Subject: Drum motor for our level belt conveyors

Hello,

We build short, level conveyors for food plants and want to drive the belt from a drum motor: a head pulley with its motor and gears sealed inside. The chain drives we use now sit in the wash-down zone and are hard to keep clean. We need 600 drum motors a year.

Our belt sprockets have a 160 mm bore with one slot for an 8 mm round key, and they spread over the middle 320 mm of a 400 mm drum face. The shaft ends stand still in bracket slots 25 mm wide, in plates 20 mm thick. We can set the brackets up to 500 mm apart. Overall length may be 660 mm. Beyond the brackets nothing may reach more than 85 mm from the drum's axis. Two people fit the unit by hand, so keep it under 45 kg.

At the drum surface we need 1,700 N of pull, continuously, at 0.34 to 0.42 m/s. The belt loads the drum sideways with up to 4,500 N. It must start with a full belt. We need no brake or backstop.

The supply is 480 V, three phases, 60 Hz, through a 1/2-14 NPT conduit fitting. Conduits arrive from above or from either side, so the entry must turn at least 80 degrees each way from upright. The contactor and overload relay are in our cabinet. The motor must signal the cabinet if it overheats.

The halls reach 40 °C and everything is hosed down daily with cleaning agents, so we ask for IP66. Any lubricant must be food grade. We expect 15,000 hours at full load before a bearing wears out, and our workshop must be able to change the drum's bearings and seals.

Please send us your proposal.

Regards,
Conveyor engineering

# The design

## Pull, speed and power

At 1,700 N and 0.42 m/s the belt takes 714 W, so I choose a 0.75 kW motor. For the side load I use 5,000 N, or 2,500 N per shaft end.

A six-pole motor on 60 Hz has a synchronous speed of 1,200 rpm. I assume 1,135 rpm under load, which gives 750 / 118.9 = 6.3 N m. A ratio of 25 turns the drum at 45.5 rpm, or 0.38 m/s. With about 3% lost in the gears, the drum gets 152 N m, and 152 / 0.08 = 1,900 N.

## Fitting a gearbox inside a 160 mm drum

| Choice | Taken | Alternative | Why it loses |
|---|---|---|---|
| Motor | six poles, ratio 25 | four poles, ratio about 37 | on the same centres the first stage needs about 10:80 teeth; that gear reaches 76.95 mm from the axis, and the shell's bore radius is 76.5 |
| Gears | one offset layshaft and a ring gear | two planetary stages | planets share the load, but three per stage means six planets with bearings, against one pinion-and-gear pair |
| Drum ends | thin shell with welded-in tapped rings | tube thick enough to tap, bore 138 | the first gear reaches 75.15 mm from the axis and the bore would end at 69 |
| Junction box | set 26 mm off the shaft | centred on the shaft | with the terminals beside the shaft it grows from 100 to about 129 mm across |

The first stage is 14:76 teeth of module 0.9, the second 15:69 of module 1.5. Both have centres of 40.5 mm, so rotor and drum share one axis. The ratio is 76/14 × 69/15 = 24.97. The layshaft lies at the bottom, in the oil.

The first gear reaches beyond the end rings' bore. Each ring therefore has a 71 mm scallop between two bolts, and the shell slides on with the scallop at the gear.

## One fixed beam, one turning drum

The solid shaft, gear housing, stator core, motor flange and hollow shaft form the fixed beam. The shafts are pressed into the two castings, and four M5 rods clamp the core between them. Belt load bends the beam by 2,500 N × 44 mm = 110 N m between the drum bearings. The gears' reaction can add about 43 N m at the core's end, and about 1.3 kN in each rod keeps the core's joints shut.

The drum turns on two 6206 bearings. The cable-end bearing can slide 1 mm inward and 0.5 mm outward. If the shell runs 40 K hotter than the beam, it grows 386 × 17e-6 × 40 = 0.26 mm more.

The ring gear's tooth force is 152 / 0.05175 = 2,940 N. The two most heavily loaded bearings are:

- **Gear-end drum bearing:** belt and gear forces in line give 5.43 kN. (20.3 / 5.43)³ = 52 million turns, or about 19,000 h.
- **Needle bearing behind the overhung pinion:** about 5.0 kN on a rating of 28.5 kN gives some 26,000 h at 209 rpm.

I estimate about 25,000 h for the rotor and layshaft ball bearings.

Six screws clamp the ring gear to its flange. Two dowels back them up, with 152 / 0.124 = 1,230 N on each if the screws slacken. Eight M5 bolts carry the torque on to the shell by friction. At a coefficient of 0.1 each needs 152 / (8 × 0.1 × 0.0735) = 2.6 kN. A start at three times the torque would need 7.8 kN, but an M5 bolt of A2-70 yields at 6.4 kN.

Four 5 mm dowels between the gear flange and its end ring therefore back the bolts up. Alone they carry 3 × 152 = 456 N m at 456 / (4 × 0.0735) = 1,550 N each. That is 124 MPa on 2.5 mm of the flange's rim, which yields at about 200. If only two dowels touch while the bolts hold 152 N m, it is 304 / 0.147 = 2,070 N each, or 165 MPa. The dowels' holes are blind in both pieces, so no oil gets out through them. The cable end has the same ring and gasket, and there the dowel holes stay empty.

## Keeping oil in and wash water out

Each hub has two lip seals for the oil and a V-ring outside them for the water. All three sit on a hardened sleeve, which a puller can draw off. The flange bolts enter through-tapped holes that open to the oil, so they sit on copper washers. The leads leave through the hollow shaft, sealed by a rubber bush and cast epoxy.

The box turns on the shaft, and an O-ring seals it there. Its set screw has a dog point in a part groove of the shaft, which stops it 90 degrees each way. A hooked collar keeps the box on while the screw is loose.

## Getting the heat out

About 230 W of loss must leave through roughly 0.2 m² of shell. The 1.6 litres of food-grade gear oil carry heat to it. I estimate the winding at 134 °C in 40 °C still air, uncertain by 15 K. A thermal switch in the upper end turns opens at 140 °C and signals the cabinet.

## Materials and processes at 600 a year

| Pieces | Material | Process | What it asks of the shape |
|---|---|---|---|
| Shell, end rings, drive pin | 304 | turned, TIG welded, faced after welding | both ring seats in line |
| Flanges, shafts, box, cover | 304 | turned, drilled, milled | a flange's spigot and bores in one chucking |
| Race sleeves | 420 | turned, hardened, ground | a lead-in for the lips |
| Gear housing, motor flange | ductile iron | sand cast, machined | 1.5 degrees draft, 2 mm stock |
| Pinions, first gear | 16MnCr5 | hobbed, case hardened | run-out for the hob |
| Ring gear | 31CrMoV9 | turned, broached, nitrided | teeth open at both ends |
| Rotor shaft | C45 | turned, ground | thick up to the teeth |
| Cores | M400-50A | stamped | teeth wider than the sheet |
| Rotor cage | A380 | die cast into the core | drafted end rings |
| Slot liners and wedges | aramid paper | cut and folded | constant section |
| Flange gaskets | aramid paper | die cut | webs wider than the sheet |
| Collar, data plate | 304 | laser cut | flat outlines |
| Box gasket | silicone | die cut | webs wider than the sheet |
| Spacer | 11SMnPb30 | turned | a plain tube |
| Stator winding | copper | wound, varnished | slots at most half full of copper |
| Lead seal | epoxy | poured in place | a bush below it as a dam |

Bearings, seals, keys, circlips, fasteners, terminal board, thermal switch and lead sheath are bought to standard sizes.

## Order of assembly

1. Weld the rings and pin to the shell, then face, bore, drill and tap. Press the four dowels into the gear end's ring.
2. Press the solid shaft into the gear housing. Slide the first gear in through the window and press the second pinion into it, with a plate backing the gear so that no bearing takes the force. Add spacer, needle bearing and circlip.
3. Press the hollow shaft into the motor flange. Fit the rotor, stator and motor flange, and clamp them with the rods. Thread the leads, fit the bush and pour the seal.
4. Slide the shell on. Bolt on both flanges, which already hold their seals, bearings and the ring gear. Press on the sleeves and add the V-rings.
5. Fit the box, collar, terminals and cover. Leak test, fill with oil and run.

## Check against the brief

| Target | Verdict |
|---|---|
| 160 mm sprocket bore, 8 mm key, 400 mm face | met; the key is 365 mm long for a 320 mm sprocket row |
| 25 mm slots, 20 mm plates | met; 32 mm of flats at the gear end, 22 mm free at the cable end |
| Brackets up to 500 mm apart | met: 454 mm |
| Length 660 mm | met: 599.5 mm over the cover bolts |
| Reach 85 mm | met by the motor: 76.5 mm at the box gasket, without the conduit fitting. That starts 76 mm out and passes 85; whether the limit covers it is to be asked of the buyer |
| Under 45 kg | estimated at 38 kg; to be weighed on the first unit |
| 0.34 to 0.42 m/s | met by calculation: 0.38 loaded, 0.40 at synchronous speed |
| 1,700 N continuously | sized for 1,900 N; the continuous rating is to be tested in a heat run |
| 4,500 N side load, 15,000 h | met by calculation for each bearing: at least 19,000 h of rated life at 5,000 N, which one bearing in ten may not reach. The hollow shaft bends at 110 N m / 2,580 mm³ = 43 MPa and yields at about 200 |
| Start with a full belt | flange joint sized for it by calculation; estimated starting torque is three times rated. If all of it reached the drum, the flange bolts alone would not hold it, but the four dowels carry the 3 × 152 = 456 N m at 1,550 N each. Before release the start must be tested and the flange joint checked for slip, and the ring gear's flanks worked out for it |
| 480 V, three phases, 60 Hz | specified for the winding, whose turns and wire size aren't in the model yet; to be worked out, then tested |
| 1/2-14 NPT, 80 degrees each way | met: 90 degrees with the shaft's arrow upright; the conduit fitting needs thread sealant |
| Overheating signal | met by the thermal switch |
| IP66, cleaning agents | to be tested; that the metals, seals, gaskets and nylon washers outside bear the agents isn't shown, and must be checked against the buyer's list of them |
| Food-grade lubricant | the anti-seize paste on the box's set screw is specified as food grade; the oil is listed only as gear oil, and its entry must name a food-grade (NSF H1) one |
| Bearings and seals changeable | met: bolted flanges, sleeves with puller grooves |
| No brake or backstop | none fitted; the drum coasts to rest |

These trade-offs and open points remain:

- The winding's estimate lies only 6 K under the thermal switch, less than its uncertainty, so the switch may stop a loaded drum in a hot hall. Unless the heat run rules that out, the losses must come down, first by a cage of purer aluminium.
- The ring gear has the least margin. I estimate a peak flank stress of 1,040 MPa against 1,090 allowed, so a jam can mark its teeth. At three times the torque it is 1,040 × √3 = 1,800 MPa. If the full calculation falls short, the second stage needs wider teeth or the start a torque limit.
- A380 casts well but conducts worse than pure aluminium, which adds slip and rotor heat. At 8% slip the drum would still run at 0.37 m/s.
- The scallop leaves 1.3 mm of metal beside the two nearest bolt threads.
- The drum must be mounted with the arrow on its shaft end within 10 degrees of upright, to keep the layshaft in the oil and leave the conduit entry 80 of its 90 degrees each way. The buyer has yet to confirm that the bracket slots allow it.

design.py (build123d, millimetres) builds the pieces and their assembly, and ends with product, the parts list, where each made piece names the folder of its shop programs. Its other words: bodies: what moves as one, the first standing still; joins: how the copies of a body hold; joints: a tree, each at 0 in the pose drawn; holds_by: the pair that keeps a setting, or hand, or load; flexible: thin and springy; stops: copies that meet at the end of a range; couples: gears, screws, belts and cables; cables: drawn only; order: each copy with the way it comes from, and how far; show: about six seconds of the product at work; stands: false if it is held, hung or bolted down; mounted: what a wall, door or bench holds; part_of: the larger machine; in_place: wound, tied or threaded where it sits; carries: the load of its use; yearly: how many are made in a year; spec: the ratings, loads, sizes and flows of such a product; turn: leaves its place by turning; fills: oil, gas, sand, potting or vacuum in a vessel, not drawn. Part 1 of 2:

FILE: design.py
"""Stainless conveyor drum motor, 160 x 400, 0.75 kW at 480 V: six poles, two gear stages, about 46 rpm."""
from math import acos, atan, copysign, cos, degrees, hypot, pi, radians, sin, tan

from build123d import *


# Every round piece is built along its own z, with x pointing up in the product.
PRESS, BEARING_FIT = 0.025, 0.01  # interference of a ground shaft in a hub, and in a bearing (k5)
DRUM_SEAT_FIT, DRUM_JOURNAL_PLAY = 0.03, 0.02  # a drum bearing's turning outer ring is tight (P7), its standing inner ring slides (g6)
SPIGOT_PLAY, SEAT_PLAY, CLIP_PLAY = 0.06, 0.05, 0.15
M4, M5 = 4, 5
M4_CLEAR, M5_CLEAR = 4.5, 5.5
CENTRE_HOLE = (3.5, 3)  # mouth and depth

# Bought: bore, outside, width
DRUM_BEARING, ROTOR_BEARING, PINION_BEARING = (30, 62, 16), (25, 52, 15), (20, 42, 12)
NEEDLE_BEARING, LIP_SEAL, FACE_SEAL = (28, 42, 20), (35, 52, 7), (35, 43, 6)
WAVE_WASHER, PRELOAD = (43.5, 51.6, 2.7), 0.3  # washer (4.8 high when free) and lips are drawn so far into what they press on
SHAFT_KEY, LOCATING_KEY, GEAR_KEY = (40, 8, 7, 4, 3.3), (25, 8, 7, 4, 3.3), (14, 6, 6, 3.5, 2.8)  # DIN 6885: length, width, height, depth in shaft and hub
SHAFT_CLIP, BORE_CLIP = (19, 1.3, 1.2), (44.5, 1.85, 1.75)  # DIN 471 and 472: groove diameter, groove width, ring thickness

# Drum
SHELL_D, FACE, RIM, GASKET_T = 160, 400, 5, 1
SHELL_L = FACE - 2 * (RIM + GASKET_T)
SHELL_BORE, END_RING_D, END_RING_BORE, END_RING_L = 153, 155, 138, 10
GEAR_PASS, GEAR_PASS_ANGLE = 71, 157.5  # a scallop between two bolts lets the first gear through the end ring
PIN_D, PIN_L, PIN_ANGLE = 8, 365, 47.5  # the sprockets' key
BOLTS, BOLT_CIRCLE, BOLT_L, WASHER_T = 8, 147, 16, 1
SHELL_DOWELS, SHELL_DOWEL_L, SHELL_DOWEL_IN, SHELL_DOWEL_DRILL, SHELL_DOWEL_SLOT = 4, 10, 6, 7, 3.5  # carry the starting torque from the gear flange to its end ring, in holes that are blind in both
DRUM_TURN = -2
HUB_D, HUB_L = 85, 24
RECESS_D, HUB_WALL, HUB_HOLE, BEARING_Z = 48, 2, 36, 1
SEAL_Z = HUB_L - FACE_SEAL[2] - HUB_WALL
BEARING_X = FACE / 2 + BEARING_Z - DRUM_BEARING[2]
CABLE_WEB, CABLE_BOSS, GEAR_WEB, REGISTER_D, REGISTER_L = 12, 78, 16, 115, 3
PLUG_D, PLUG_PITCH, PLUG_R, PLUG_ANGLE, PLUG_RING_T = 12, 1.5, 56, 112.5, 1.5  # DIN 908, M12 x 1.5
PLATE_W, PLATE_L, PLATE_T, PLATE_R, PLATE_ANGLE = 24, 62, 0.8, 56, 45
RIVET_D, RIVET_PITCH, RIVET_DEPTH = 2, 54, 5.5

# Gears: module, teeth, profile shift
ROTOR_PINION, FIRST_GEAR, SECOND_PINION, RING_GEAR = (0.9, 14, 0.5), (0.9, 76, -0.5), (1.5, 15, 0.5), (1.5, 69, 0.5)
BACKLASH, PINION_ADDENDUM, RING_ADDENDUM = 0.06, 0.9, 0.85  # in modules
ROTOR_TAPER, PINION_TAPER = 0.02, 0.045  # lead correction: the overhung pinions tilt under load, so both flanks are relieved toward the bearing
ROTOR_CROWN, PINION_CROWN = 0.004, 0.005  # hobbed into the pinions' flanks with the taper, and too slight to draw
FIRST_CASE, SECOND_CASE = 0.2, 0.5  # case depths in the two stages, the second also for the needles' ground race; the flanks run as hardened, without gear honing
CENTRES = FIRST_GEAR[0] * (ROTOR_PINION[1] + FIRST_GEAR[1]) / 2
FIRST_RATIO, SECOND_RATIO = FIRST_GEAR[1] / ROTOR_PINION[1], RING_GEAR[1] / SECOND_PINION[1]
RING_D, RING_L, RING_CIRCLE, RING_SCREWS, RING_SCREW_L, RING_TAP, RING_DRILL = 135, 27, 124, 6, 35, 9.5, 11.5
RING_FILLET = 0.5  # at the roots of its teeth
DOWEL_D, DOWEL_L, DOWEL_ANGLE, DOWEL_DEPTH = 5, 16, 90, 10
DOWEL_SLOT = (DOWEL_D + 0.6, DOWEL_D + SEAT_PLAY)  # radial slots in the ring gear: its register centres it, and the dowels take only torque
GEAR_W, GEAR_BORE, GEAR_PILOT, ROTOR_TEETH_L, PINION_TEETH_L = 18, 18, 4, 20, 23
SHANK_D, SHANK_L, SHANK_FIT, KNURL_D, KNURL_L = 11, 16, 0.015, 10, 8  # the rotor's pinion is plugged in, so that the shaft stays thick up to the teeth

# Motor
STATOR_D, STATOR_BORE, CORE_L, AIR_GAP, CORE_X = 125, 76, 140, 0.25, 22  # CORE_X: the core's end toward the gears
SLOTS, TOOTH_W, SLOT_MOUTH, SLOT_IN, SLOT_OUT = 36, 3.4, 2.2, 39.4, 51.5
LINER_T, LINER_CUFF, WEDGE_IN, WEDGE_OUT = 0.25, 2.5, 41.05, 44  # the wedge is a U of the same paper, and laps the liner
COIL_BORE, COIL_D, COIL_GAP, COIL_L, COIL_R = 79, 108, 3, 25, 4
SWITCH_D, SWITCH_T, SWITCH_AT = 9, 4, (47, 5.5)  # the thermal switch lies in the end turns, at the top, where no oil cools them
BARS, BAR_IN, BAR_OUT = 28, (24, 0.8), (35.25, 2)  # radius of the place, radius of the end
CAGE_BORE, CAGE_D, CAGE_L = 43, 75, 7
ROTOR_D, ROTOR_SEAT = STATOR_BORE - 2 * AIR_GAP, 32
RODS, ROD_CIRCLE, ROD_L, ROD_IN, NOTCH_D = 4, 126, 195, 9, 6

# Gear housing and motor flange, z from the end of the stator core
BELL_D, BELL_BORE, LIP, BELL_FLOOR, BELL_TOP, BOSS_D, BOSS_Z = 136, 115, 5, 29, 36, 66, 12
STOCK, DRAFT, CAST_R = 2, 1.5, 3
WINDOW_D, WINDOW_R, EARTH_ANGLE = 16, 47, 45
NECK_D, GEAR_NECK_Z, MOTOR_NECK_Z = 60, 128, 64
CASE_R, CASE_W, CASE_Z, POCKET_R, POCKET_GAP, PINION_ROOM = 39, 90, 67, 38.5, 3, 22
ROTOR_HOLE, CLIP_HOLE, SIGHT_HOLE = 42, 36, 20
GEAR_Z, PINION_Z, NEEDLE_Z = 39, 63, 104  # first gear, ball bearing and needle bearing along the second pinion
POCKET_Z = (GEAR_Z - POCKET_GAP, GEAR_Z + GEAR_W + POCKET_GAP)

# Shafts
SHAFT_D, SQUARE, SQUARE_L = 30, 25, 32  # the flats sit in the conveyor's brackets
END_CHAMFER, SHOULDER_CHAMFER = 0.5, 0.4  # round the solid shaft's square, where a hand meets it
STAND_OFF = 3  # the flats' shoulders keep the brackets off the turning hubs
SHOULDER_D, END_FLOAT, SHAFT_BORE = 36, 1, 12
SOLID_SEAT, SOLID_FIT, HOLLOW_SEAT = 52, 0.015, 34
SLEEVE_L, PULLER_GROOVE = 25.5, (33, 1.3)  # at the cable end the sleeve is flush with the flats' shoulder, and so 0.5 off its bearing
SQUARE_X = FACE / 2 + HUB_L + STAND_OFF
SOLID_X, HOLLOW_X = CORE_X + GEAR_NECK_Z - SOLID_SEAT, CORE_L - CORE_X + MOTOR_NECK_Z - HOLLOW_SEAT  # their inner ends
ARROW_L, ARROW_W, ARROW_DEPTH = 5, 1, 0.3  # points away from the gears' side
BOX_X, COLLAR_GAP, COLLAR_T, COLLAR_R, COLLAR_LUG, COLLAR_REACH = 262, 4, 5, 16.5, 6.5, 19.5
COLLAR_NECK, COLLAR_PLAY, BOX_SEAT, BOX_SEAT_L = 22, 0.4, 25, 20
STOP_D, STOP_W, STOP_END_R, BOX_SWING = 20, 6, 6, 90  # the set screw's dog runs in a part groove, whose ends stop the box
O_RING, O_RING_Z, O_RING_GROOVE = (19, 2), 24, 2.65
O_RING_BORE, O_RING_LEAD = 22, (20.4, 23)  # the seat narrows beyond the set screw's hole, so that the ring isn't cut

# Junction box, z from its back
BOX_D, BOX_L, BOX_OFFSET, BOX_TURN = 100, 67, 26, -10
BOX_BORE, BOX_MOUTH, BOX_FLOOR = 76, 79, 28  # the cover seats on the step, metal to metal, and is earthed by it
PORT_D, PORT_PITCH, PORT_TAPER, PORT_SINK, PORT_Z = 21.3, 1.814, 1 / 16, 23, 46  # 1/2-14 NPT for the installer's gland
SET_SCREW_D, SET_SCREW_L, SET_SCREW_Z = 8, 12, 16
DOG_D, DOG_L = 5.5, 4  # the set screw's point, ISO 4028
COVER_T, COVER_GAP, COVER_BOLTS, COVER_CIRCLE = 6, 1, 4, 89
COVER_SPIGOT, BOX_GASKET_T, COVER_TAP, COVER_DRILL = 2, 1.2, 10, 13
BOARD, BOARD_X, STUD_ROWS, STUD_PITCH, STUD_COLLAR, BOARD_SCREWS, BOARD_SEAT = (32, 50, 14), 4, 16, 18, 2, 18, 3  # DIN 46294
LUG_T, LUG_L, LUG_BARREL, EARTH_AT, SUPPLY_EARTH_AT = 0.75, 11, 3.3, (-18, 25), (-18, -25)
BOX_TAP, BOX_DRILL, FLAT_T, LOCK_T = 8.5, 10, 0.8, 0.5  # for M4, and its plain and toothed washers
LEAD_D, LEAD_CIRCLE, LEAD_SEAL_D, LEAD_SEAL_L = 2, 8, 14, 20
BUSH_D, BUSH_L = 15.2, 8  # squeezed into the seal's bore and onto the leads, it dams the resin
SHEATH, SHEATH_BEND, SHEATH_LACED, BUNDLE_CIRCLE = (6, 7), 8, 4, 3.6

UP = (Align.CENTER, Align.CENTER, Align.MIN)
DOWN = (Align.CENTER, Align.CENTER, Align.MAX)


def polar(r, angle):
    return r * cos(radians(angle)), r * sin(radians(angle))


def circle_of(d, count, start=0):
    return [polar(d / 2, start + 360 * k / count) for k in range(count)]


def contour(*corners):
    """Half section (radius, z) from corners (diameter, z), listed up the outside and down the bore; a third size chamfers the corner."""
    points, out = [Vector(c[0] / 2, c[1]) for c in corners], []
    for k, (corner, p) in enumerate(zip(corners, points)):
        near = (points[k - 1], points[(k + 1) % len(points)])
        out += [p + (q - p).normalized() * corner[2] for q in near] if len(corner) > 2 else [p]
    return [(p.X, p.Y) for p in out]


def centred(*corners):
    """The contour of a shaft that is ground between centres."""
    (d, depth), z0, z1 = CENTRE_HOLE, corners[0][1], corners[-1][1]
    return contour((0, z0 + depth), (d, z0), *corners, (d, z1), (0, z1 - depth))


def section(points):
    return Plane.XZ * Face(Wire.make_polygon(points))


def make_turned(points):
    with BuildPart() as piece:
        revolve(section(points), Axis.Z)
    return piece.part


def make_ring(bore, outside, width):
    with BuildPart() as ring:
        Cylinder(outside / 2, width, align=UP)
        Hole(bore / 2)
    return ring.part


def groove(inner, outer, z, width):
    return Pos(0, 0, z) * make_ring(inner, outer, width)


def drilled(d, depth):
    """A blind hole, down from z = 0, that ends in the drill's point."""
    return make_turned([(0, 0), (0, -depth - 0.3 * d), (d / 2, -depth), (d / 2, 0)])


def tapped(d, tap, drill):
    """A blind tapped hole, down from z = 0."""
    core = {M4: 3.3, M5: 4.2}[d] / 2
    return make_turned([(0, 0), (0, -drill - 0.6 * core), (core, -drill), (core, -tap), (d / 2, -tap), (d / 2, 0)])


def pitch_r(gear, addendum=0):
    module, teeth, shift = gear
    return module * (teeth / 2 + shift + addendum)


def toothing(gear, tip=1, root=1.25, backlash=BACKLASH):
    """Involute teeth, 20 degrees, one of them on +x. With a longer tip and a shorter root it is a ring gear's opening."""
    module, teeth, shift = gear
    alpha = radians(20)
    base = module * teeth / 2 * cos(alpha)
    start = hypot(base, module * (teeth / 2 * sin(alpha) - (1 - shift) / sin(alpha))) if root > 1 else pitch_r(gear, -root)

    def half(r):
        turn = acos(base / r)
        return degrees((pi / 2 + 2 * shift * tan(alpha) - backlash) / teeth + tan(alpha) - alpha - tan(turn) + turn)

    radii = [start + (pitch_r(gear, tip) - start) * k / 3 for k in range(4)]
    with BuildSketch() as outline:
        with BuildLine():
            for k in range(teeth):
                at, step = 360 * k / teeth, 360 / teeth
                rising, falling = ([polar(r, at + side * half(r)) for r in radii] for side in (-1, 1))
                Spline(rising)
                ThreePointArc(rising[-1], polar(radii[-1], at), falling[-1])
                Spline(falling)
                ThreePointArc(falling[0], polar(pitch_r(gear, -root), at + step / 2), polar(start, at + step - half(start)))
        make_face()
    return outline.sketch


def tooth_gaps(gear, z, width):
    with BuildPart() as gaps:
        with BuildSketch(Plane.XY.offset(z)):
            Circle(pitch_r(gear, 2))
            add(toothing(gear, tip=1.05), mode=Mode.SUBTRACT)
        extrude(amount=width)
    return gaps.part


def relieved(gear, taper):
    """The teeth where the hob has sunk far enough to take the taper off each flank."""
    module, teeth, shift = gear
    return module, teeth, shift - taper / sin(radians(20)) / module


def tapered_gaps(gear, z, width, taper):
    with BuildPart() as gaps:
        with Locations((0, 0, z)):
            Cylinder(pitch_r(gear, 2), width, align=UP)
        for end, teeth in ((z, relieved(gear, taper)), (z + width, gear)):
            with BuildSketch(Plane.XY.offset(end)):
                add(toothing(teeth, tip=1.05))
        loft(ruled=True, mode=Mode.SUBTRACT)
    return gaps.part


def ring_opening():
    with BuildSketch() as opening:
        add(toothing(RING_GEAR, tip=1.25, root=RING_ADDENDUM + 0.02, backlash=-BACKLASH))
        fillet(opening.vertices().filter_by(lambda corner: hypot(corner.X, corner.Y) > pitch_r(RING_GEAR)), RING_FILLET)
    return opening.sketch


def make_key(key, edge=0.3):
    with BuildPart() as bar:
        with BuildSketch():
            SlotOverall(key[0], key[1])
        extrude(amount=key[2])
        if edge:
            chamfer(bar.edges().filter_by(Plane.XY), edge)
    return bar.part


def key_place(key, d, z):
    return Plane((d / 2 - key[3], 0, z), (0, 0, 1), (1, 0, 0)).location


def key_seat(key, d, z):
    """The round-ended keyway of a shaft, on +x."""
    return key_place(key, d, z) * make_key(key, edge=0)


def hub_keyway(key, d, z0, z1):
    with BuildPart() as way, Locations((0, 0, z0)):
        Box(d / 2 + key[4], key[1], z1 - z0, align=(Align.MIN, Align.CENTER, Align.MIN))
    return way.part


# The drum
SHELL = contour((END_RING_D, 0), (SHELL_D, 0, 0.3), (SHELL_D, SHELL_L, 0.3), (END_RING_D, SHELL_L), (END_RING_D, SHELL_L - END_RING_L),
                (SHELL_BORE, SHELL_L - END_RING_L), (SHELL_BORE, END_RING_L), (END_RING_D, END_RING_L))
END_RING = contour((END_RING_BORE, -END_RING_L), (END_RING_D - 0.1, -END_RING_L, 0.5), (END_RING_D - 0.1, 0), (END_RING_BORE, 0))
BOLT_HOLES = circle_of(BOLT_CIRCLE, BOLTS)
SHELL_DOWEL_HOLES = circle_of(BOLT_CIRCLE, SHELL_DOWELS, 180 / BOLTS)  # midway between bolts, and clear of the scallop
RING_HOLES, DOWEL_HOLES = circle_of(RING_CIRCLE, RING_SCREWS), circle_of(RING_CIRCLE, 2, DOWEL_ANGLE)
PLATE_PLACE = Rot(0, 0, PLATE_ANGLE) * Pos(PLATE_R, 0)
RIVET_HOLES = [tuple((PLATE_PLACE * Pos(0, side * RIVET_PITCH / 2)).position)[:2] for side in (-1, 1)]


def flange_contour(web, boss_d, boss):
    seat, seal, recess_z = DRUM_BEARING[1] - DRUM_SEAT_FIT, LIP_SEAL[1], HUB_L - FACE_SEAL[2]
    return contour((seat, -boss, 0.5), (boss_d, -boss, 0.5), (boss_d, -web), (END_RING_BORE - SPIGOT_PLAY, -web, 1), (END_RING_BORE - SPIGOT_PLAY, -RIM),
                   (SHELL_D, -RIM, 0.3), (SHELL_D, 0, 1), (HUB_D, 0), (HUB_D, HUB_L, 1), (RECESS_D, HUB_L, 0.5), (RECESS_D, recess_z),
                   (HUB_HOLE, recess_z), (HUB_HOLE, SEAL_Z), (seal, SEAL_Z), (seal, BEARING_Z + 1.5), (seal + 1, BEARING_Z), (seat, BEARING_Z))


GEAR_FLANGE = flange_contour(GEAR_WEB, REGISTER_D - SPIGOT_PLAY, GEAR_WEB + REGISTER_L - 0.5)
CABLE_FLANGE = flange_contour(CABLE_WEB, CABLE_BOSS, DRUM_BEARING[2] - BEARING_Z)
RING_BORE = 2 * pitch_r(RING_GEAR, -RING_ADDENDUM)
RING_BLANK = contour((RING_BORE, -RING_L, 0.5), (RING_D, -RING_L, 0.5), (RING_D, 0, 0.5), (REGISTER_D, 0, 0.5), (REGISTER_D, -REGISTER_L), (RING_BORE, -REGISTER_L))
SHAFT_JOURNAL = SHAFT_D - DRUM_JOURNAL_PLAY
SLEEVE_BORE, PULLER_Z = SHAFT_JOURNAL - PRESS, HUB_L - BEARING_Z
SLEEVE = contour((SLEEVE_BORE, 0, 0.3), (LIP_SEAL[0] - 1.8, 0), (LIP_SEAL[0], 2), (LIP_SEAL[0], SLEEVE_L, 0.3), (SLEEVE_BORE, SLEEVE_L, 0.3))


def make_shell():
    return make_turned(SHELL)


def make_end_ring():
    with BuildPart() as ring:
        revolve(section(END_RING), Axis.Z)
        with Locations(*BOLT_HOLES):
            Hole(M5 / 2)
        with Locations(polar(CENTRES, GEAR_PASS_ANGLE)):
            Hole(GEAR_PASS / 2)
        with Locations(*SHELL_DOWEL_HOLES):  # the rings are alike, and the cable end's holes stay empty
            add(drilled(DOWEL_D, SHELL_DOWEL_DRILL), mode=Mode.SUBTRACT)
    return ring.part


def make_drive_pin():
    with BuildPart() as pin:
        with BuildSketch(Plane.XZ):
            SlotOverall(PIN_L, PIN_D, rotation=90)
            split(bisect_by=Plane.YZ)
        revolve(axis=Axis.Z)
    return pin.part


def make_gear_flange():
    with BuildPart() as flange:
        revolve(section(GEAR_FLANGE), Axis.Z)
        with Locations(*BOLT_HOLES):
            Hole(M5_CLEAR / 2)
        with Locations(*[Location((x, y, -GEAR_WEB), (180, 0, 0)) for x, y in RING_HOLES]):
            add(tapped(M5, RING_TAP, RING_DRILL), mode=Mode.SUBTRACT)
        with Locations(*[Location((x, y, -GEAR_WEB), (180, 0, 0)) for x, y in DOWEL_HOLES]):
            add(drilled(DOWEL_D, DOWEL_DEPTH), mode=Mode.SUBTRACT)
        with BuildSketch(Plane.XY.offset(-RIM)), PolarLocations(BOLT_CIRCLE / 2, SHELL_DOWELS, 180 / BOLTS):  # radial slots: the spigot centres the flange
            SlotOverall(*DOWEL_SLOT)
        extrude(amount=SHELL_DOWEL_SLOT, mode=Mode.SUBTRACT)
    return flange.part


def make_cable_flange():
    with BuildPart() as flange:
        revolve(section(CABLE_FLANGE), Axis.Z)
        with Locations(*BOLT_HOLES):
            Hole(M5_CLEAR / 2)
        with Locations(polar(PLUG_R, PLUG_ANGLE)):  # oil port
            Hole(PLUG_D / 2)
        with Locations(*RIVET_HOLES):
            add(drilled(RIVET_D, RIVET_DEPTH), mode=Mode.SUBTRACT)
    return flange.part


def make_flange_gasket():
    with BuildPart() as gasket:
        add(make_ring(END_RING_BORE + 0.2, SHELL_D - 0.6, GASKET_T))
        with Locations(*BOLT_HOLES, *SHELL_DOWEL_HOLES):
            Hole(M5_CLEAR / 2)
    return gasket.part


def make_data_plate():
    with BuildPart() as plate:
        with BuildSketch():
            RectangleRounded(PLATE_W, PLATE_L, 2)
            with GridLocations(0, RIVET_PITCH, 1, 2):
                Circle(RIVET_D / 2 + 0.15, mode=Mode.SUBTRACT)
        extrude(amount=PLATE_T)
    return plate.part


def make_ring_gear():
    with BuildPart() as ring:
        revolve(section(RING_BLANK), Axis.Z)
        extrude(ring_opening(), -RING_L, mode=Mode.SUBTRACT)
        with Locations(*RING_HOLES):
            Hole(M5_CLEAR / 2)
        with BuildSketch(), Locations(*DOWEL_HOLES):
            SlotOverall(*DOWEL_SLOT, rotation=DOWEL_ANGLE)
        extrude(amount=-DOWEL_DEPTH, mode=Mode.SUBTRACT)
    return ring.part


def make_race_sleeve():
    with BuildPart() as sleeve:
        revolve(section(SLEEVE), Axis.Z)
        add(groove(PULLER_GROOVE[0], HUB_HOLE, PULLER_Z, PULLER_GROOVE[1]), mode=Mode.SUBTRACT)
    return sleeve.part


# The fixed shafts: z from the inner end
SOLID_PRESS, HOLLOW_PRESS = SHAFT_D + SOLID_FIT, SHAFT_D + PRESS
SOLID_SHOULDER, HOLLOW_SHOULDER = BEARING_X - SOLID_X, BEARING_X - END_FLOAT - HOLLOW_X


def shaft_corners(x, press, seat, shoulder):
    return [(SHAFT_D - 1, 0), (press, 1.5), (press, seat), (SHOULDER_D, seat, 0.5), (SHOULDER_D, shoulder, 0.5),
            (SHAFT_JOURNAL, shoulder), (SHAFT_JOURNAL, SQUARE_X - x - 1), (SHAFT_D - 0.2, SQUARE_X - x)]


SQUARE_Z = SQUARE_X - SOLID_X
SOLID_L = SQUARE_Z + SQUARE_L
SQUARE_NECK = [(SHAFT_D - 0.2, SQUARE_Z - SHOULDER_CHAMFER), (SHAFT_D - 0.2 - 2 * SHOULDER_CHAMFER, SQUARE_Z), (SHAFT_D - 0.2, SQUARE_Z + 1.5)]  # its flank chamfers the flats' shoulder
BOX_Z = BOX_X - HOLLOW_X
HOLLOW_L = BOX_Z + BOX_FLOOR
BUSH_Z, SHEATH_Z = HOLLOW_L - 2 - LEAD_SEAL_L - BUSH_L, HOLLOW_SEAT / 2
SOLID_SHAFT = contour((0, 0), *shaft_corners(SOLID_X, SOLID_PRESS, SOLID_SEAT, SOLID_SHOULDER)[:-1], *SQUARE_NECK, (SHAFT_D - 0.2, SOLID_L, END_CHAMFER), (0, SOLID_L))
HOLLOW_SHAFT = contour((SHAFT_BORE, 0), *shaft_corners(HOLLOW_X, HOLLOW_PRESS, HOLLOW_SEAT, HOLLOW_SHOULDER), (SHAFT_D - 0.2, BOX_Z), (BOX_SEAT - SEAT_PLAY, BOX_Z),
                       (BOX_SEAT - SEAT_PLAY, BOX_Z + BOX_SEAT_L, 0.3), (O_RING_BORE - SEAT_PLAY, BOX_Z + BOX_SEAT_L), (O_RING_BORE - SEAT_PLAY, HOLLOW_L, 0.5),
                       (LEAD_SEAL_D, HOLLOW_L, 1), (LEAD_SEAL_D, BUSH_Z), (SHAFT_BORE, BUSH_Z))
HOLLOW_GROOVES = [(COLLAR_NECK, BOX_Z - COLLAR_GAP - COLLAR_T - COLLAR_PLAY, COLLAR_T + 2 * COLLAR_PLAY), (O_RING[0], BOX_Z + O_RING_Z, O_RING_GROOVE)]
STOP_Z, STOP_PATH, DOG_EDGE = BOX_Z + SET_SCREW_Z - STOP_W / 2, STOP_D / 2 + STOP_END_R, hypot(STOP_D / 2, DOG_D / 2)
STOP_HALF = BOX_SWING + degrees(atan(DOG_D / STOP_D) - acos((DOG_EDGE**2 + STOP_PATH**2 - STOP_END_R**2) / (2 * DOG_EDGE * STOP_PATH)))  # the dog's edge meets the groove's round end
KEY_BELOW = Rot(0, 0, 180)  # the hollow shaft's key lies opposite the leads
ARROW_TIP = SQUARE / 2 - 2
ARROW = [((ARROW_TIP - dx, dy), (ARROW_TIP, 0)) for dx, dy in ((ARROW_L, 0), polar(3, 35), polar(3, -35))]


def square_cut(z0, z1):
    with BuildPart() as flats:
        with BuildSketch(Plane.XY.offset(z0)):
            Circle(SHAFT_D)
            Rectangle(SQUARE, SQUARE, mode=Mode.SUBTRACT)
        extrude(amount=z1 - z0)
    return flats.part


def make_solid_shaft():
    with BuildPart() as shaft:
        revolve(section(SOLID_SHAFT), Axis.Z)
        add([square_cut(SQUARE_Z, SOLID_L), key_seat(SHAFT_KEY, SHAFT_D, SOLID_SEAT / 2)], mode=Mode.SUBTRACT)
        chamfer(shaft.faces().sort_by(Axis.Z)[-1].edges().filter_by(GeomType.LINE), END_CHAMFER)
        with BuildSketch(Plane.XY.offset(SOLID_L)):
            for tail, tip in ARROW:
                SlotCenterPoint((Vector(tail) + Vector(tip)) / 2, tip, ARROW_W)
        extrude(amount=-ARROW_DEPTH, mode=Mode.SUBTRACT)
    return shaft.part


def make_hollow_shaft():
    with BuildPart() as shaft:
        revolve(section(HOLLOW_SHAFT), Axis.Z)
        add([square_cut(SQUARE_X - HOLLOW_X, BOX_Z), KEY_BELOW * key_seat(LOCATING_KEY, SHAFT_D, HOLLOW_SEAT / 2)], mode=Mode.SUBTRACT)
        add([groove(d, SHOULDER_D, z, width) for d, z, width in HOLLOW_GROOVES], mode=Mode.SUBTRACT)
        with BuildSketch(Plane.XY.offset(STOP_Z)):
            SlotArc(Edge.make_circle(STOP_PATH, start_angle=180 - STOP_HALF, end_angle=180 + STOP_HALF), 2 * STOP_END_R)
        extrude(amount=STOP_W, mode=Mode.SUBTRACT)
        with BuildSketch(Plane.YZ), Locations((0, SHEATH_Z)):  # the leads come in here
            Circle(SHAFT_BORE / 2)
        extrude(amount=SHAFT_D, mode=Mode.SUBTRACT)
    return shaft.part


# The two iron castings: bells that clamp the stator
ROD_HOLES = circle_of(ROD_CIRCLE, RODS, 45)
GEAR_WINDOWS, MOTOR_WINDOWS = [polar(WINDOW_R, side * 45) for side in (-1, 1)], circle_of(2 * WINDOW_R, 4)
ROTOR_Z = BOSS_Z + ROTOR_BEARING[2]
SPRING_Z, BORE_CLIP_Z, LEAD_HOLE_Z = ROTOR_Z + WAVE_WASHER[2] - PRELOAD, NEEDLE_Z + NEEDLE_BEARING[2], MOTOR_NECK_Z - HOLLOW_SEAT + SHEATH_Z
SLOPE = tan(radians(DRAFT))


def bell_casting(top):
    """Parted at the top of the disc, and drawn from there."""
    rim, boss = -LIP - STOCK, BOSS_Z - STOCK
    with BuildPart() as bell:
        with BuildSketch(Plane.XZ) as half:
            Polygon((0, boss), (BOSS_D / 2, boss), (BOSS_D / 2 + SLOPE * (BELL_FLOOR - boss), BELL_FLOOR), (BELL_BORE / 2, BELL_FLOOR),
                    (BELL_BORE / 2 + SLOPE * (BELL_FLOOR - rim), rim), (BELL_D / 2 + STOCK, rim), (BELL_D / 2 + STOCK + SLOPE * (top - rim), top), (0, top), align=None)
            fillet(half.vertices().filter_by_position(Axis.Y, BELL_FLOOR - 1, BELL_FLOOR + 1), CAST_R)
        revolve(axis=Axis.Z)
    return bell.part


def neck_casting(z0, z1):
    with BuildPart() as neck:
        with BuildSketch(Plane.XZ) as half:
            foot = NECK_D / 2 + STOCK + SLOPE * (z1 + STOCK - z0)
            Polygon((0, z0), (foot + CAST_R + 1, z0), (foot + CAST_R + 1, z0 + 1), (foot, z0 + 1), (NECK_D / 2 + STOCK, z1 + STOCK), (0, z1 + STOCK), align=None)
            fillet(half.vertices().sort_by_distance((foot, z0 + 1))[0], CAST_R)
        revolve(axis=Axis.Z)
    return neck.part


def gear_casting():
    with BuildPart() as casting:
        with Locations((0, 0, BELL_TOP)):
            Cylinder(BELL_D, CAST_R, align=DOWN)
        with BuildSketch(Plane.XY.offset(BELL_TOP)) as case:
            with BuildLine():
                Polyline((CASE_R, -CASE_W / 4), (CASE_R, CASE_W / 4), (-CENTRES / 2, CASE_W / 2), (-3 * CENTRES, CASE_W / 2),
                         (-3 * CENTRES, -CASE_W / 2), (-CENTRES / 2, -CASE_W / 2), close=True)
            make_face()
            fillet(case.vertices(), CASE_R / 2)
        extrude(amount=CASE_Z - BELL_TOP, taper=DRAFT)
        with BuildSketch(Plane.XY.offset(CASE_Z)):  # the neck holds the solid shaft and both bearings of the second pinion
            SlotCenterPoint((-CENTRES, 0), (0, 0), NECK_D)
        extrude(amount=GEAR_NECK_Z + STOCK - CASE_Z, taper=DRAFT)
        fillet([edge for step in casting.faces().filter_by(Plane.XY) for foot in step.inner_wires() for edge in foot.edges()], CAST_R)
        edge = BELL_D / 2 + STOCK + SLOPE * (BELL_TOP + LIP + STOCK)
        with Locations((0, 0, BELL_TOP)):
            Cone(edge, edge - SLOPE * GEAR_NECK_Z * 2 / 3, GEAR_NECK_Z, align=UP, mode=Mode.INTERSECT)
        add(bell_casting(BELL_TOP))
    return casting.part


def gear_pocket(reach=BELL_D / 2 + 10):
    """The cored room for both wheels of the first stage, open downward to the oil."""
    with BuildPart() as pocket:
        with BuildSketch(Plane.XY.offset(POCKET_Z[0])) as room:
            Circle(PINION_ROOM)
            with Locations((-CENTRES, 0)):
                Circle(POCKET_R)
                Rectangle(reach - CENTRES, 2 * POCKET_R, align=(Align.MAX, Align.CENTER))
            fillet(room.vertices().filter_by_position(Axis.X, -PINION_ROOM, 0), 2 * CAST_R)
        extrude(amount=POCKET_Z[1] - POCKET_Z[0])
        fillet(pocket.edges().filter_by(Plane.XY).filter_by_position(Axis.X, 1 - reach, BELL_D), CAST_R)
    return pocket.part


def motor_casting():
    with BuildPart() as casting:
        add([bell_casting(BELL_TOP + STOCK), neck_casting(BELL_TOP + STOCK - 1, MOTOR_NECK_Z)])
    return casting.part


def bell_contour(*corners):
    """What the lathe leaves of a casting; the bell's hollow stays as cast."""
    return contour((STATOR_D, -LIP, 0.5), (BELL_D, -LIP, 0.5), *corners, (ROTOR_BEARING[1], BOSS_Z, 0.5), (BOSS_D + 10, BOSS_Z), (BOSS_D + 10, 0), (STATOR_D, 0))


GEAR_BELL = bell_contour((BELL_D, GEAR_NECK_Z, 0.5), (SHAFT_D, GEAR_NECK_Z, 0.5), (SHAFT_D, GEAR_Z), (ROTOR_HOLE, GEAR_Z), (ROTOR_HOLE, ROTOR_Z), (ROTOR_BEARING[1], ROTOR_Z))
MOTOR_BELL = bell_contour((BELL_D, BELL_TOP, 0.5), (NECK_D, BELL_TOP, 1.5), (NECK_D, MOTOR_NECK_Z, 0.5), (SHAFT_D, MOTOR_NECK_Z, 0.5), (SHAFT_D, SPRING_Z), (ROTOR_BEARING[1], SPRING_Z))
ROD_TAP, ROD_DRILL = ROD_IN + 2, ROD_IN + 5


def make_gear_housing():
    with BuildPart() as housing:
        add(gear_casting())
        add(gear_pocket(), mode=Mode.SUBTRACT)
        revolve(section(GEAR_BELL), Axis.Z, mode=Mode.INTERSECT)
        add(hub_keyway(SHAFT_KEY, SHAFT_D, GEAR_Z, GEAR_NECK_Z), mode=Mode.SUBTRACT)
        with Locations((-CENTRES, 0, GEAR_NECK_Z)):  # one bore for both bearings, which slide in (H7); the key is seen and the pinion pushed out by the sight hole
            CounterBoreHole(CLIP_HOLE / 2, PINION_BEARING[1] / 2, GEAR_NECK_Z - PINION_Z, GEAR_NECK_Z - GEAR_Z)
            Hole(SIGHT_HOLE / 2, GEAR_NECK_Z)
        with Locations((-CENTRES, 0)):
            add(groove(CLIP_HOLE, BORE_CLIP[0], BORE_CLIP_Z, BORE_CLIP[1]), mode=Mode.SUBTRACT)
        with Locations(*GEAR_WINDOWS):
            Hole(WINDOW_D / 2)
        with Locations(*[Location((x, y, 0), (180, 0, 0)) for x, y in ROD_HOLES]):
            Cylinder(NOTCH_D / 2, LIP, align=UP, mode=Mode.SUBTRACT)
            add(tapped(M5, ROD_TAP, ROD_DRILL), mode=Mode.SUBTRACT)
    return housing.part


def make_motor_flange():
    with BuildPart() as flange:
        add(motor_casting())
        revolve(section(MOTOR_BELL), Axis.Z, mode=Mode.INTERSECT)
        add(KEY_BELOW * hub_keyway(LOCATING_KEY, SHAFT_D, SPRING_Z, MOTOR_NECK_Z), mode=Mode.SUBTRACT)
        with BuildSketch(Plane.YZ), Locations((0, LEAD_HOLE_Z)):
            Circle(SHAFT_BORE / 2)
        extrude(amount=NECK_D, mode=Mode.SUBTRACT)
        with Locations(*MOTOR_WINDOWS):
            Hole(WINDOW_D / 2)
        with Locations(*ROD_HOLES):
            Hole(M5_CLEAR / 2)
            Cylinder(NOTCH_D / 2, LIP, align=DOWN, mode=Mode.SUBTRACT)
        with Locations(polar(WINDOW_R, EARTH_ANGLE)):
            Hole(M4 / 2)
    return flange.part


# The motor: z from the middle of the cores
def slot_shape(inset=0, start=SLOT_IN, end=SLOT_OUT):
    """A stator slot on +x, between teeth with parallel sides: square at start, and round about end."""
    half = 180 / SLOTS
    side = TOOTH_W / 2 + inset
    r = end * sin(radians(half)) - side
    near, far = start * tan(radians(half)) - side / cos(radians(half)), Vector(end, 0) + Vector(polar(r, 90 + half))
    with BuildSketch() as slot:
        with BuildLine():
            Polyline(far, (start, near), (start, -near), (far.X, -far.Y))
            ThreePointArc((far.X, -far.Y), (end + copysign(r, end - start), 0), far)
        make_face()
    return slot.sketch


def bar_shape():
    with BuildSketch() as bar:
        (x0, r0), (x1, r1) = BAR_IN, BAR_OUT
        with BuildLine():
            Line((x0, r0), (x1, r1))
            ThreePointArc((x1, r1), (x1 + r1, 0), (x1, -r1))
            Line((x1, -r1), (x0, -r0))
            ThreePointArc((x0, -r0), (x0 - r0, 0), (x0, r0))
        make_face()
    return bar.sketch


def make_stator_core(d=STATOR_D - SPIGOT_PLAY):
    with BuildPart() as core:
        with BuildSketch():
            Circle(d / 2)
            Circle(STATOR_BORE / 2, mode=Mode.SUBTRACT)
            with PolarLocations(0, SLOTS):
                add(slot_shape(), mode=Mode.SUBTRACT)
            with PolarLocations(SLOT_IN, SLOTS):
                Rectangle(SLOT_IN - STATOR_BORE / 2 + 2, SLOT_MOUTH, mode=Mode.SUBTRACT)
            with Locations(*ROD_HOLES):
                Circle(M5_CLEAR / 2, mode=Mode.SUBTRACT)
        extrude(amount=CORE_L / 2, both=True)
    return core.part


def make_slot_liner():
    with BuildPart() as liner:
        with BuildSketch():
            add(slot_shape(start=SLOT_IN + 0.05))
            add(slot_shape(LINER_T), mode=Mode.SUBTRACT)
        extrude(amount=CORE_L / 2 + LINER_CUFF, both=True)
    return liner.part


def make_slot_wedge():
    with BuildPart() as wedge:
        with BuildSketch():
            add(slot_shape(LINER_T, WEDGE_OUT, WEDGE_IN))
            add(slot_shape(2 * LINER_T, WEDGE_OUT, WEDGE_IN), mode=Mode.SUBTRACT)
        extrude(amount=CORE_L / 2 + LINER_CUFF, both=True)
    return wedge.part


def make_stator_winding():
    with BuildPart() as winding:
        with BuildSketch(Plane.XZ) as end_turns, Locations((COIL_BORE / 2, CORE_L / 2 + COIL_GAP)):
            Rectangle((COIL_D - COIL_BORE) / 2, COIL_L - COIL_GAP, align=Align.MIN)
            fillet(end_turns.vertices().group_by(Axis.Y)[-1], COIL_R)
        revolve(axis=Axis.Z)
        mirror(about=Plane.XY)
        with BuildSketch(), PolarLocations(0, SLOTS):
            add(slot_shape(LINER_T, WEDGE_OUT) + slot_shape(2 * LINER_T, WEDGE_OUT, WEDGE_IN))
        extrude(amount=CORE_L / 2 + COIL_GAP, both=True)
        with Locations((SWITCH_AT[0], -SWITCH_AT[1], -CORE_L / 2 - COIL_L)):
            Hole(SWITCH_D / 2, SHEATH_LACED + SWITCH_T)
        with Locations((WINDOW_R, 0, -CORE_L / 2 - COIL_L)):
            Hole(SHEATH[1] / 2, SHEATH_LACED)
    return winding.part


def make_rotor_core(d=ROTOR_D, bore=ROTOR_SEAT):
    with BuildPart() as core:
        with BuildSketch():
            Circle(d / 2)
            Circle(bore / 2, mode=Mode.SUBTRACT)
            with PolarLocations(0, BARS):  # without skew
                add(bar_shape(), mode=Mode.SUBTRACT)
        extrude(amount=CORE_L / 2, both=True)
    return core.part


def make_rotor_cage():
    with BuildPart() as cage:
        with BuildSketch(Plane.XZ) as end_ring, Locations(((CAGE_BORE + CAGE_D) / 4, CORE_L / 2)):
            Trapezoid((CAGE_D - CAGE_BORE) / 2, CAGE_L, 85, align=(Align.CENTER, Align.MIN))
            fillet(end_ring.vertices().group_by(Axis.Y)[-1], 1.5)
        revolve(axis=Axis.Z)
        mirror(about=Plane.XY)
        with BuildSketch(), PolarLocations(0, BARS):
            add(bar_shape())
        extrude(amount=CORE_L / 2, both=True)
    return cage.part


# Shafts and wheels of the gear train, z as in the gear housing, but for the first gear and the spacer from their own ends
TEETH_Z, PINION_END = GEAR_Z + (GEAR_W - ROTOR_TEETH_L) / 2, FACE / 2 - GEAR_WEB - REGISTER_L - 1 - CORE_X
JOURNAL, ROTOR_PRESS = ROTOR_BEARING[0] + BEARING_FIT, ROTOR_SEAT + PRESS
ROTOR_TIP, PINION_TIP = 2 * pitch_r(ROTOR_PINION, PINION_ADDENDUM), 2 * pitch_r(SECOND_PINION, PINION_ADDENDUM)
ROTOR_END, KNURL_Z, SHANK_PRESS = -CORE_L - ROTOR_Z, TEETH_Z - SHANK_L - KNURL_L, SHANK_D + SHANK_FIT
ROTOR_SHAFT = contour((0, ROTOR_END + CENTRE_HOLE[1]), (CENTRE_HOLE[0], ROTOR_END), (JOURNAL, ROTOR_END, 0.5), (JOURNAL, -CORE_L - BOSS_Z), (ROTOR_SEAT - 0.4, -CORE_L - BOSS_Z, 0.5),
                      (ROTOR_SEAT - 0.4, -CORE_L - 3), (ROTOR_PRESS, -CORE_L - 1), (ROTOR_PRESS, BOSS_Z, 0.5), (JOURNAL, BOSS_Z), (JOURNAL, ROTOR_Z),
                      (ROTOR_BEARING[0] - 1, ROTOR_Z + 1.5), (ROTOR_BEARING[0] - 1, TEETH_Z, 0.5), (SHANK_D, TEETH_Z, 0.5), (SHANK_D, TEETH_Z - SHANK_L),
                      (KNURL_D, TEETH_Z - SHANK_L - 1), (KNURL_D, KNURL_Z - 1), (0, KNURL_Z - 1 - 0.3 * KNURL_D))
ROTOR_PINION_BLANK = centred((KNURL_D, KNURL_Z, 0.5), (KNURL_D, TEETH_Z - SHANK_L), (SHANK_PRESS, TEETH_Z - SHANK_L + 1), (SHANK_PRESS, TEETH_Z),
                             (ROTOR_TIP, TEETH_Z, 0.3), (ROTOR_TIP, TEETH_Z + ROTOR_TEETH_L, 0.5))
PINION_JOURNAL, PINION_SHOULDER, PINION_TEETH_Z = PINION_BEARING[0] + BEARING_FIT, 25, PINION_END - PINION_TEETH_L
CLIP_Z, SPACER_Z = PINION_Z - CLIP_PLAY - SHAFT_CLIP[1], PINION_Z + PINION_BEARING[2]
PINION_ROOT = 2 * pitch_r(relieved(SECOND_PINION, PINION_TAPER), -1.25) - 0.05
HOB_ROOM = [(NEEDLE_BEARING[0], PINION_TEETH_Z - 13.5), (PINION_ROOT + 2.4, PINION_TEETH_Z - 8), (PINION_ROOT, PINION_TEETH_Z - 3.5), (PINION_ROOT, PINION_TEETH_Z)]
PINION_SHAFT = centred((GEAR_BORE - 0.1, GEAR_Z, 0.5), (GEAR_BORE - 0.1, GEAR_Z + GEAR_PILOT - 0.5), (GEAR_BORE + PRESS, GEAR_Z + GEAR_PILOT), (GEAR_BORE + PRESS, GEAR_Z + GEAR_W),
                       (PINION_JOURNAL, GEAR_Z + GEAR_W, 0.3), (PINION_JOURNAL, SPACER_Z), (PINION_SHOULDER, SPACER_Z), (NEEDLE_BEARING[0], SPACER_Z + 4),
                       *HOB_ROOM, (PINION_TIP, PINION_TEETH_Z, 0.5), (PINION_TIP, PINION_END, 0.5))
GEAR_TIP = 2 * pitch_r(FIRST_GEAR, 1)
GEAR_BLANK = contour((GEAR_BORE, 0, 0.5), (GEAR_TIP, 0, 0.5), (GEAR_TIP, GEAR_W, 0.5), (GEAR_BORE, GEAR_W, 0.5))
SPACER_D, SPACER_L = PINION_BEARING[1] - 0.1, NEEDLE_Z - SPACER_Z  # a tube between the two outer rings
SPACER = contour((CLIP_HOLE, 0), (SPACER_D, 0, 0.5), (SPACER_D, SPACER_L, 0.5), (CLIP_HOLE, SPACER_L))


def make_rotor_shaft():
    return make_turned(ROTOR_SHAFT)


def make_rotor_pinion():
    with BuildPart() as pinion:
        revolve(section(ROTOR_PINION_BLANK), Axis.Z)  # the shank's tail has a straight knurl, which is not drawn
        add(tapered_gaps(ROTOR_PINION, TEETH_Z, ROTOR_TEETH_L, ROTOR_TAPER), mode=Mode.SUBTRACT)
    return pinion.part


def make_second_pinion():
    with BuildPart() as pinion:
        revolve(section(PINION_SHAFT), Axis.Z)
        add([tapered_gaps(SECOND_PINION, PINION_TEETH_Z, PINION_TEETH_L, PINION_TAPER), key_seat(GEAR_KEY, GEAR_BORE, GEAR_Z + GEAR_W / 2),
             groove(SHAFT_CLIP[0], PINION_SHOULDER, CLIP_Z, SHAFT_CLIP[1])], mode=Mode.SUBTRACT)
    return pinion.part


def make_first_gear():
    with BuildPart() as gear:
        revolve(section(GEAR_BLANK), Axis.Z)
        add([tooth_gaps(FIRST_GEAR, 0, GEAR_W), hub_keyway(GEAR_KEY, GEAR_BORE, 0, GEAR_W)], mode=Mode.SUBTRACT)
    return gear.part


def make_spacer():
    return make_turned(SPACER)


# The junction box
BOX = contour((0, 0), (BOX_D, 0, 0.5), (BOX_D, BOX_L), (BOX_MOUTH, BOX_L, 0.5), (BOX_MOUTH, BOX_L - COVER_SPIGOT), (BOX_BORE, BOX_L - COVER_SPIGOT),
              (BOX_BORE, BOX_FLOOR), (0, BOX_FLOOR))
COVER = contour((0, -COVER_GAP - COVER_SPIGOT), (BOX_MOUTH - 0.4, -COVER_GAP - COVER_SPIGOT, 0.5), (BOX_MOUTH - 0.4, 0), (BOX_D, 0), (BOX_D, COVER_T, 0.5), (0, COVER_T))
COVER_HOLES = circle_of(COVER_CIRCLE, COVER_BOLTS, 45)
BOARD_HOLES = [(BOARD_X, side * BOARD_SCREWS / 2) for side in (-1, 1)]
STUDS = [(BOARD_X + row * STUD_ROWS / 2, k * STUD_PITCH) for row in (1, -1) for k in (-1, 0, 1)]  # U V W for the lines, T1 T2 for the thermal switch, and a spare
COLLAR_HOLE = (-BOX_OFFSET - COLLAR_REACH, 0)
PORT_L = (BOX_D - BOX_BORE) / 2 + 3
PORT_PLACE = Plane((BOX_D / 2, 0, PORT_Z), (0, 0, 1), (1, 0, 0)).location
SET_SCREW_PLACE = Plane((-BOX_D / 2, 0, SET_SCREW_Z), (0, 0, 1), (-1, 0, 0)).location
SET_SCREW_SINK = (BOX_D - STOP_D) / 2 - BOX_OFFSET - SET_SCREW_L
SEAT_WALL = contour((O_RING_BORE, BOX_FLOOR), (O_RING_BORE, O_RING_LEAD[1]), (BOX_SEAT, O_RING_LEAD[0]), (BOX_SEAT, 0.5), (BOX_SEAT + 1, 0))


def make_junction_box():
    with BuildPart() as box:
        revolve(section(BOX), Axis.Z)
        with Locations((-BOX_OFFSET, 0)):
            add(make_turned([(0, 0), (0, BOX_FLOOR), *SEAT_WALL]), mode=Mode.SUBTRACT)
        with Locations(PORT_PLACE):
            Cone((PORT_D - PORT_TAPER * PORT_L) / 2, PORT_D / 2, PORT_L, align=DOWN, mode=Mode.SUBTRACT)
            Cone(0, PORT_SINK / 2, PORT_SINK / 2, align=DOWN, mode=Mode.SUBTRACT)
        with Locations(SET_SCREW_PLACE):
            Cylinder(SET_SCREW_D / 2, 2 * SET_SCREW_L, align=DOWN, mode=Mode.SUBTRACT)
        with Locations(*[(x, y, BOX_L) for x, y in COVER_HOLES]):
            add(tapped(M5, COVER_TAP, COVER_DRILL), mode=Mode.SUBTRACT)
        with Locations(*[(x, y, BOX_FLOOR) for x, y in (*BOARD_HOLES, EARTH_AT, SUPPLY_EARTH_AT)], Location((*COLLAR_HOLE, 0), (180, 0, 0))):
            add(tapped(M4, BOX_TAP, BOX_DRILL), mode=Mode.SUBTRACT)
    return box.part


def make_cover():
    with BuildPart() as cover:
        revolve(section(COVER), Axis.Z)
        with Locations(*COVER_HOLES):
            Hole(M5_CLEAR / 2)
    return cover.part

def make_box_gasket():
    with BuildPart() as gasket:
        add(make_ring(BOX_MOUTH, BOX_D + 1, BOX_GASKET_T))
        with Locations(*COVER_HOLES):
            Hole(M5_CLEAR / 2)
    return gasket.part


def make_collar():
    """A hook that lies in the shaft's groove: with the set screw loose the box can turn, but not come off."""
    with BuildPart() as collar:
        with BuildSketch() as flat:
            lean = degrees(acos((COLLAR_LUG - COLLAR_R) / COLLAR_REACH))
            lug = [Vector(-COLLAR_REACH, 0) + Vector(polar(COLLAR_LUG, side * lean)) for side in (1, -1)]
            with BuildLine():
                ThreePointArc(polar(COLLAR_R, -lean), (COLLAR_R, 0), polar(COLLAR_R, lean))
                Line(polar(COLLAR_R, lean), lug[0])
                ThreePointArc(lug[0], (-COLLAR_REACH - COLLAR_LUG, 0), lug[1])
                Line(lug[1], polar(COLLAR_R, -lean))
            make_face()
            SlotCenterPoint((0, COLLAR_R), (0, 0), COLLAR_NECK + COLLAR_PLAY, mode=Mode.SUBTRACT)  # open to the rear
            fillet(flat.vertices().group_by(Axis.Y)[-1] + flat.vertices().group_by(Axis.Y)[-2], 1)
            with Locations((-COLLAR_REACH, 0)):
                Circle(M4_CLEAR / 2, mode=Mode.SUBTRACT)
        extrude(amount=COLLAR_T)
    return collar.part


LEAD_HOLES = circle_of(LEAD_CIRCLE, 6, 210)  # three phases, two for the thermal switch, and earth
SHEATH_START = COIL_L - SHEATH_LACED - MOTOR_NECK_Z + HOLLOW_SEAT  # along the hollow shaft


def make_lead_plug(*outside):
    with BuildPart() as plug:
        revolve(section(contour((0, 0), *outside, (0, outside[-1][1]))), Axis.Z)
        with Locations(*LEAD_HOLES):
            Hole(LEAD_D / 2)
    return plug.part


def make_lead_seal():
    return make_lead_plug((LEAD_SEAL_D, 0), (LEAD_SEAL_D, LEAD_SEAL_L))


# Bought parts
def make_lead_sheath():
    """From the end turns to the shaft's bore: keeps the live leads off every edge."""
    with BuildPart() as sheath:
        with BuildLine(Plane.XZ):
            FilletPolyline((WINDOW_R, SHEATH_START), (WINDOW_R, SHEATH_Z), (0, SHEATH_Z), (0, BUSH_Z - BUSH_L), radius=SHEATH_BEND)
        with BuildSketch(Plane.XY.offset(SHEATH_START)), Locations((WINDOW_R, 0)):
            Circle(SHEATH[1] / 2)
            Circle(SHEATH[0] / 2, mode=Mode.SUBTRACT)
        sweep()
    return sheath.part


def make_bearing(bore, outside, width):
    land, balls = bore + 0.32 * (outside - bore), bore + 0.2 * (outside - bore)
    race = [(land, 0), (land, 0.25 * width), (balls, 0.35 * width), (balls, 0.65 * width), (land, 0.75 * width), (land, width)]
    return (make_turned(contour((bore, 0, 0.6), *race, (bore, width, 0.6))),
            make_turned(contour((outside, 0, 0.6), (outside, width, 0.6), *[(d + 0.1, z) for d, z in race[::-1]])))


def make_needle_bearing(bore, outside, width, needle=3):
    with BuildPart() as needles:
        add(groove(bore + 2, bore + 4, 2, width - 4))
        with Locations((0, 0, width / 2)), PolarLocations((bore + needle) / 2, 16):
            Cylinder(needle / 2 - 0.01, width - 6)
    race = bore + 2 * needle
    return needles.part, make_turned(contour((bore + 1, 0), (outside, 0, 0.5), (outside, width, 0.5), (bore + 1, width), (bore + 1, width - 1.9),
                                             (race, width - 1.9), (race, 1.9), (bore + 1, 1.9)))


def make_lip_seal(bore, outside, width):
    """Air side on z = 0, with a dust lip there."""
    return make_turned(contour((bore, 0.3), (bore + 3, 0), (outside + PRELOAD, 0, 0.6), (outside + PRELOAD, width, 0.6), (outside - 4.5, width), (outside - 4.5, 2), (bore + 4, 2),
                               (bore + 4.5, width - 0.4), (bore + 3, width - 0.4), (bore - 2 * PRELOAD, 5), (bore + 2.8, 1.8), (bore, 0.7)))


def make_face_seal(bore, outside, width):
    return make_turned(contour((bore - 1, 1.5), (outside - 1, -PRELOAD), (outside, -PRELOAD), (outside, 0.3), (bore + 3, 2), (outside, 2.6), (bore + 4, width), (bore - 1, width)))


def make_wave_washer(bore, outside, height, t=0.6):
    waves = [Edge.make_spline([(*polar(d / 2, a), (height - t) / 2 * (1 + cos(radians(3 * a)))) for a in range(0, 360, 10)], periodic=True) for d in (bore, outside)]
    with BuildPart() as washer:
        extrude(Face.make_surface_from_curves(*waves), amount=t, dir=(0, 0, 1))
    return washer.part


def make_circlip(clip, width, lug, gap, eye):
    """width and lug are positive on a shaft and negative in a bore."""
    d, below, eye_r = clip[0], (Align.CENTER, Align.MAX, Align.MIN), (clip[0] + lug) / 2
    with BuildPart() as ring:
        add(make_ring(*sorted((d, d + 2 * lug)), clip[2]))
        Box(gap + 4 * eye, d, clip[2], align=below, mode=Mode.INTERSECT)
        add(make_ring(*sorted((d, d + 2 * width)), clip[2]))
        Box(gap, d, clip[2], align=below, mode=Mode.SUBTRACT)
        with Locations(*[polar(eye_r, -degrees(acos(side * (gap / 2 + eye) / eye_r))) for side in (-1, 1)]):
            Hole(eye / 2)
    return ring.part


def make_rod(d, length):
    return make_turned(contour((0, 0), (d, 0, 0.5), (d, length, 0.5), (0, length)))


def make_hexagon(flats, height):
    with BuildPart() as head:
        with BuildSketch():
            RegularPolygon(flats / 2, 6, major_radius=False)
        extrude(amount=height)
        revolve(section(contour((0, 0), (flats, 0), (1.2 * flats, 0.06 * flats), (1.2 * flats, height - 0.06 * flats), (flats - 0.2, height), (0, height))), Axis.Z, mode=Mode.INTERSECT)
    return head.part
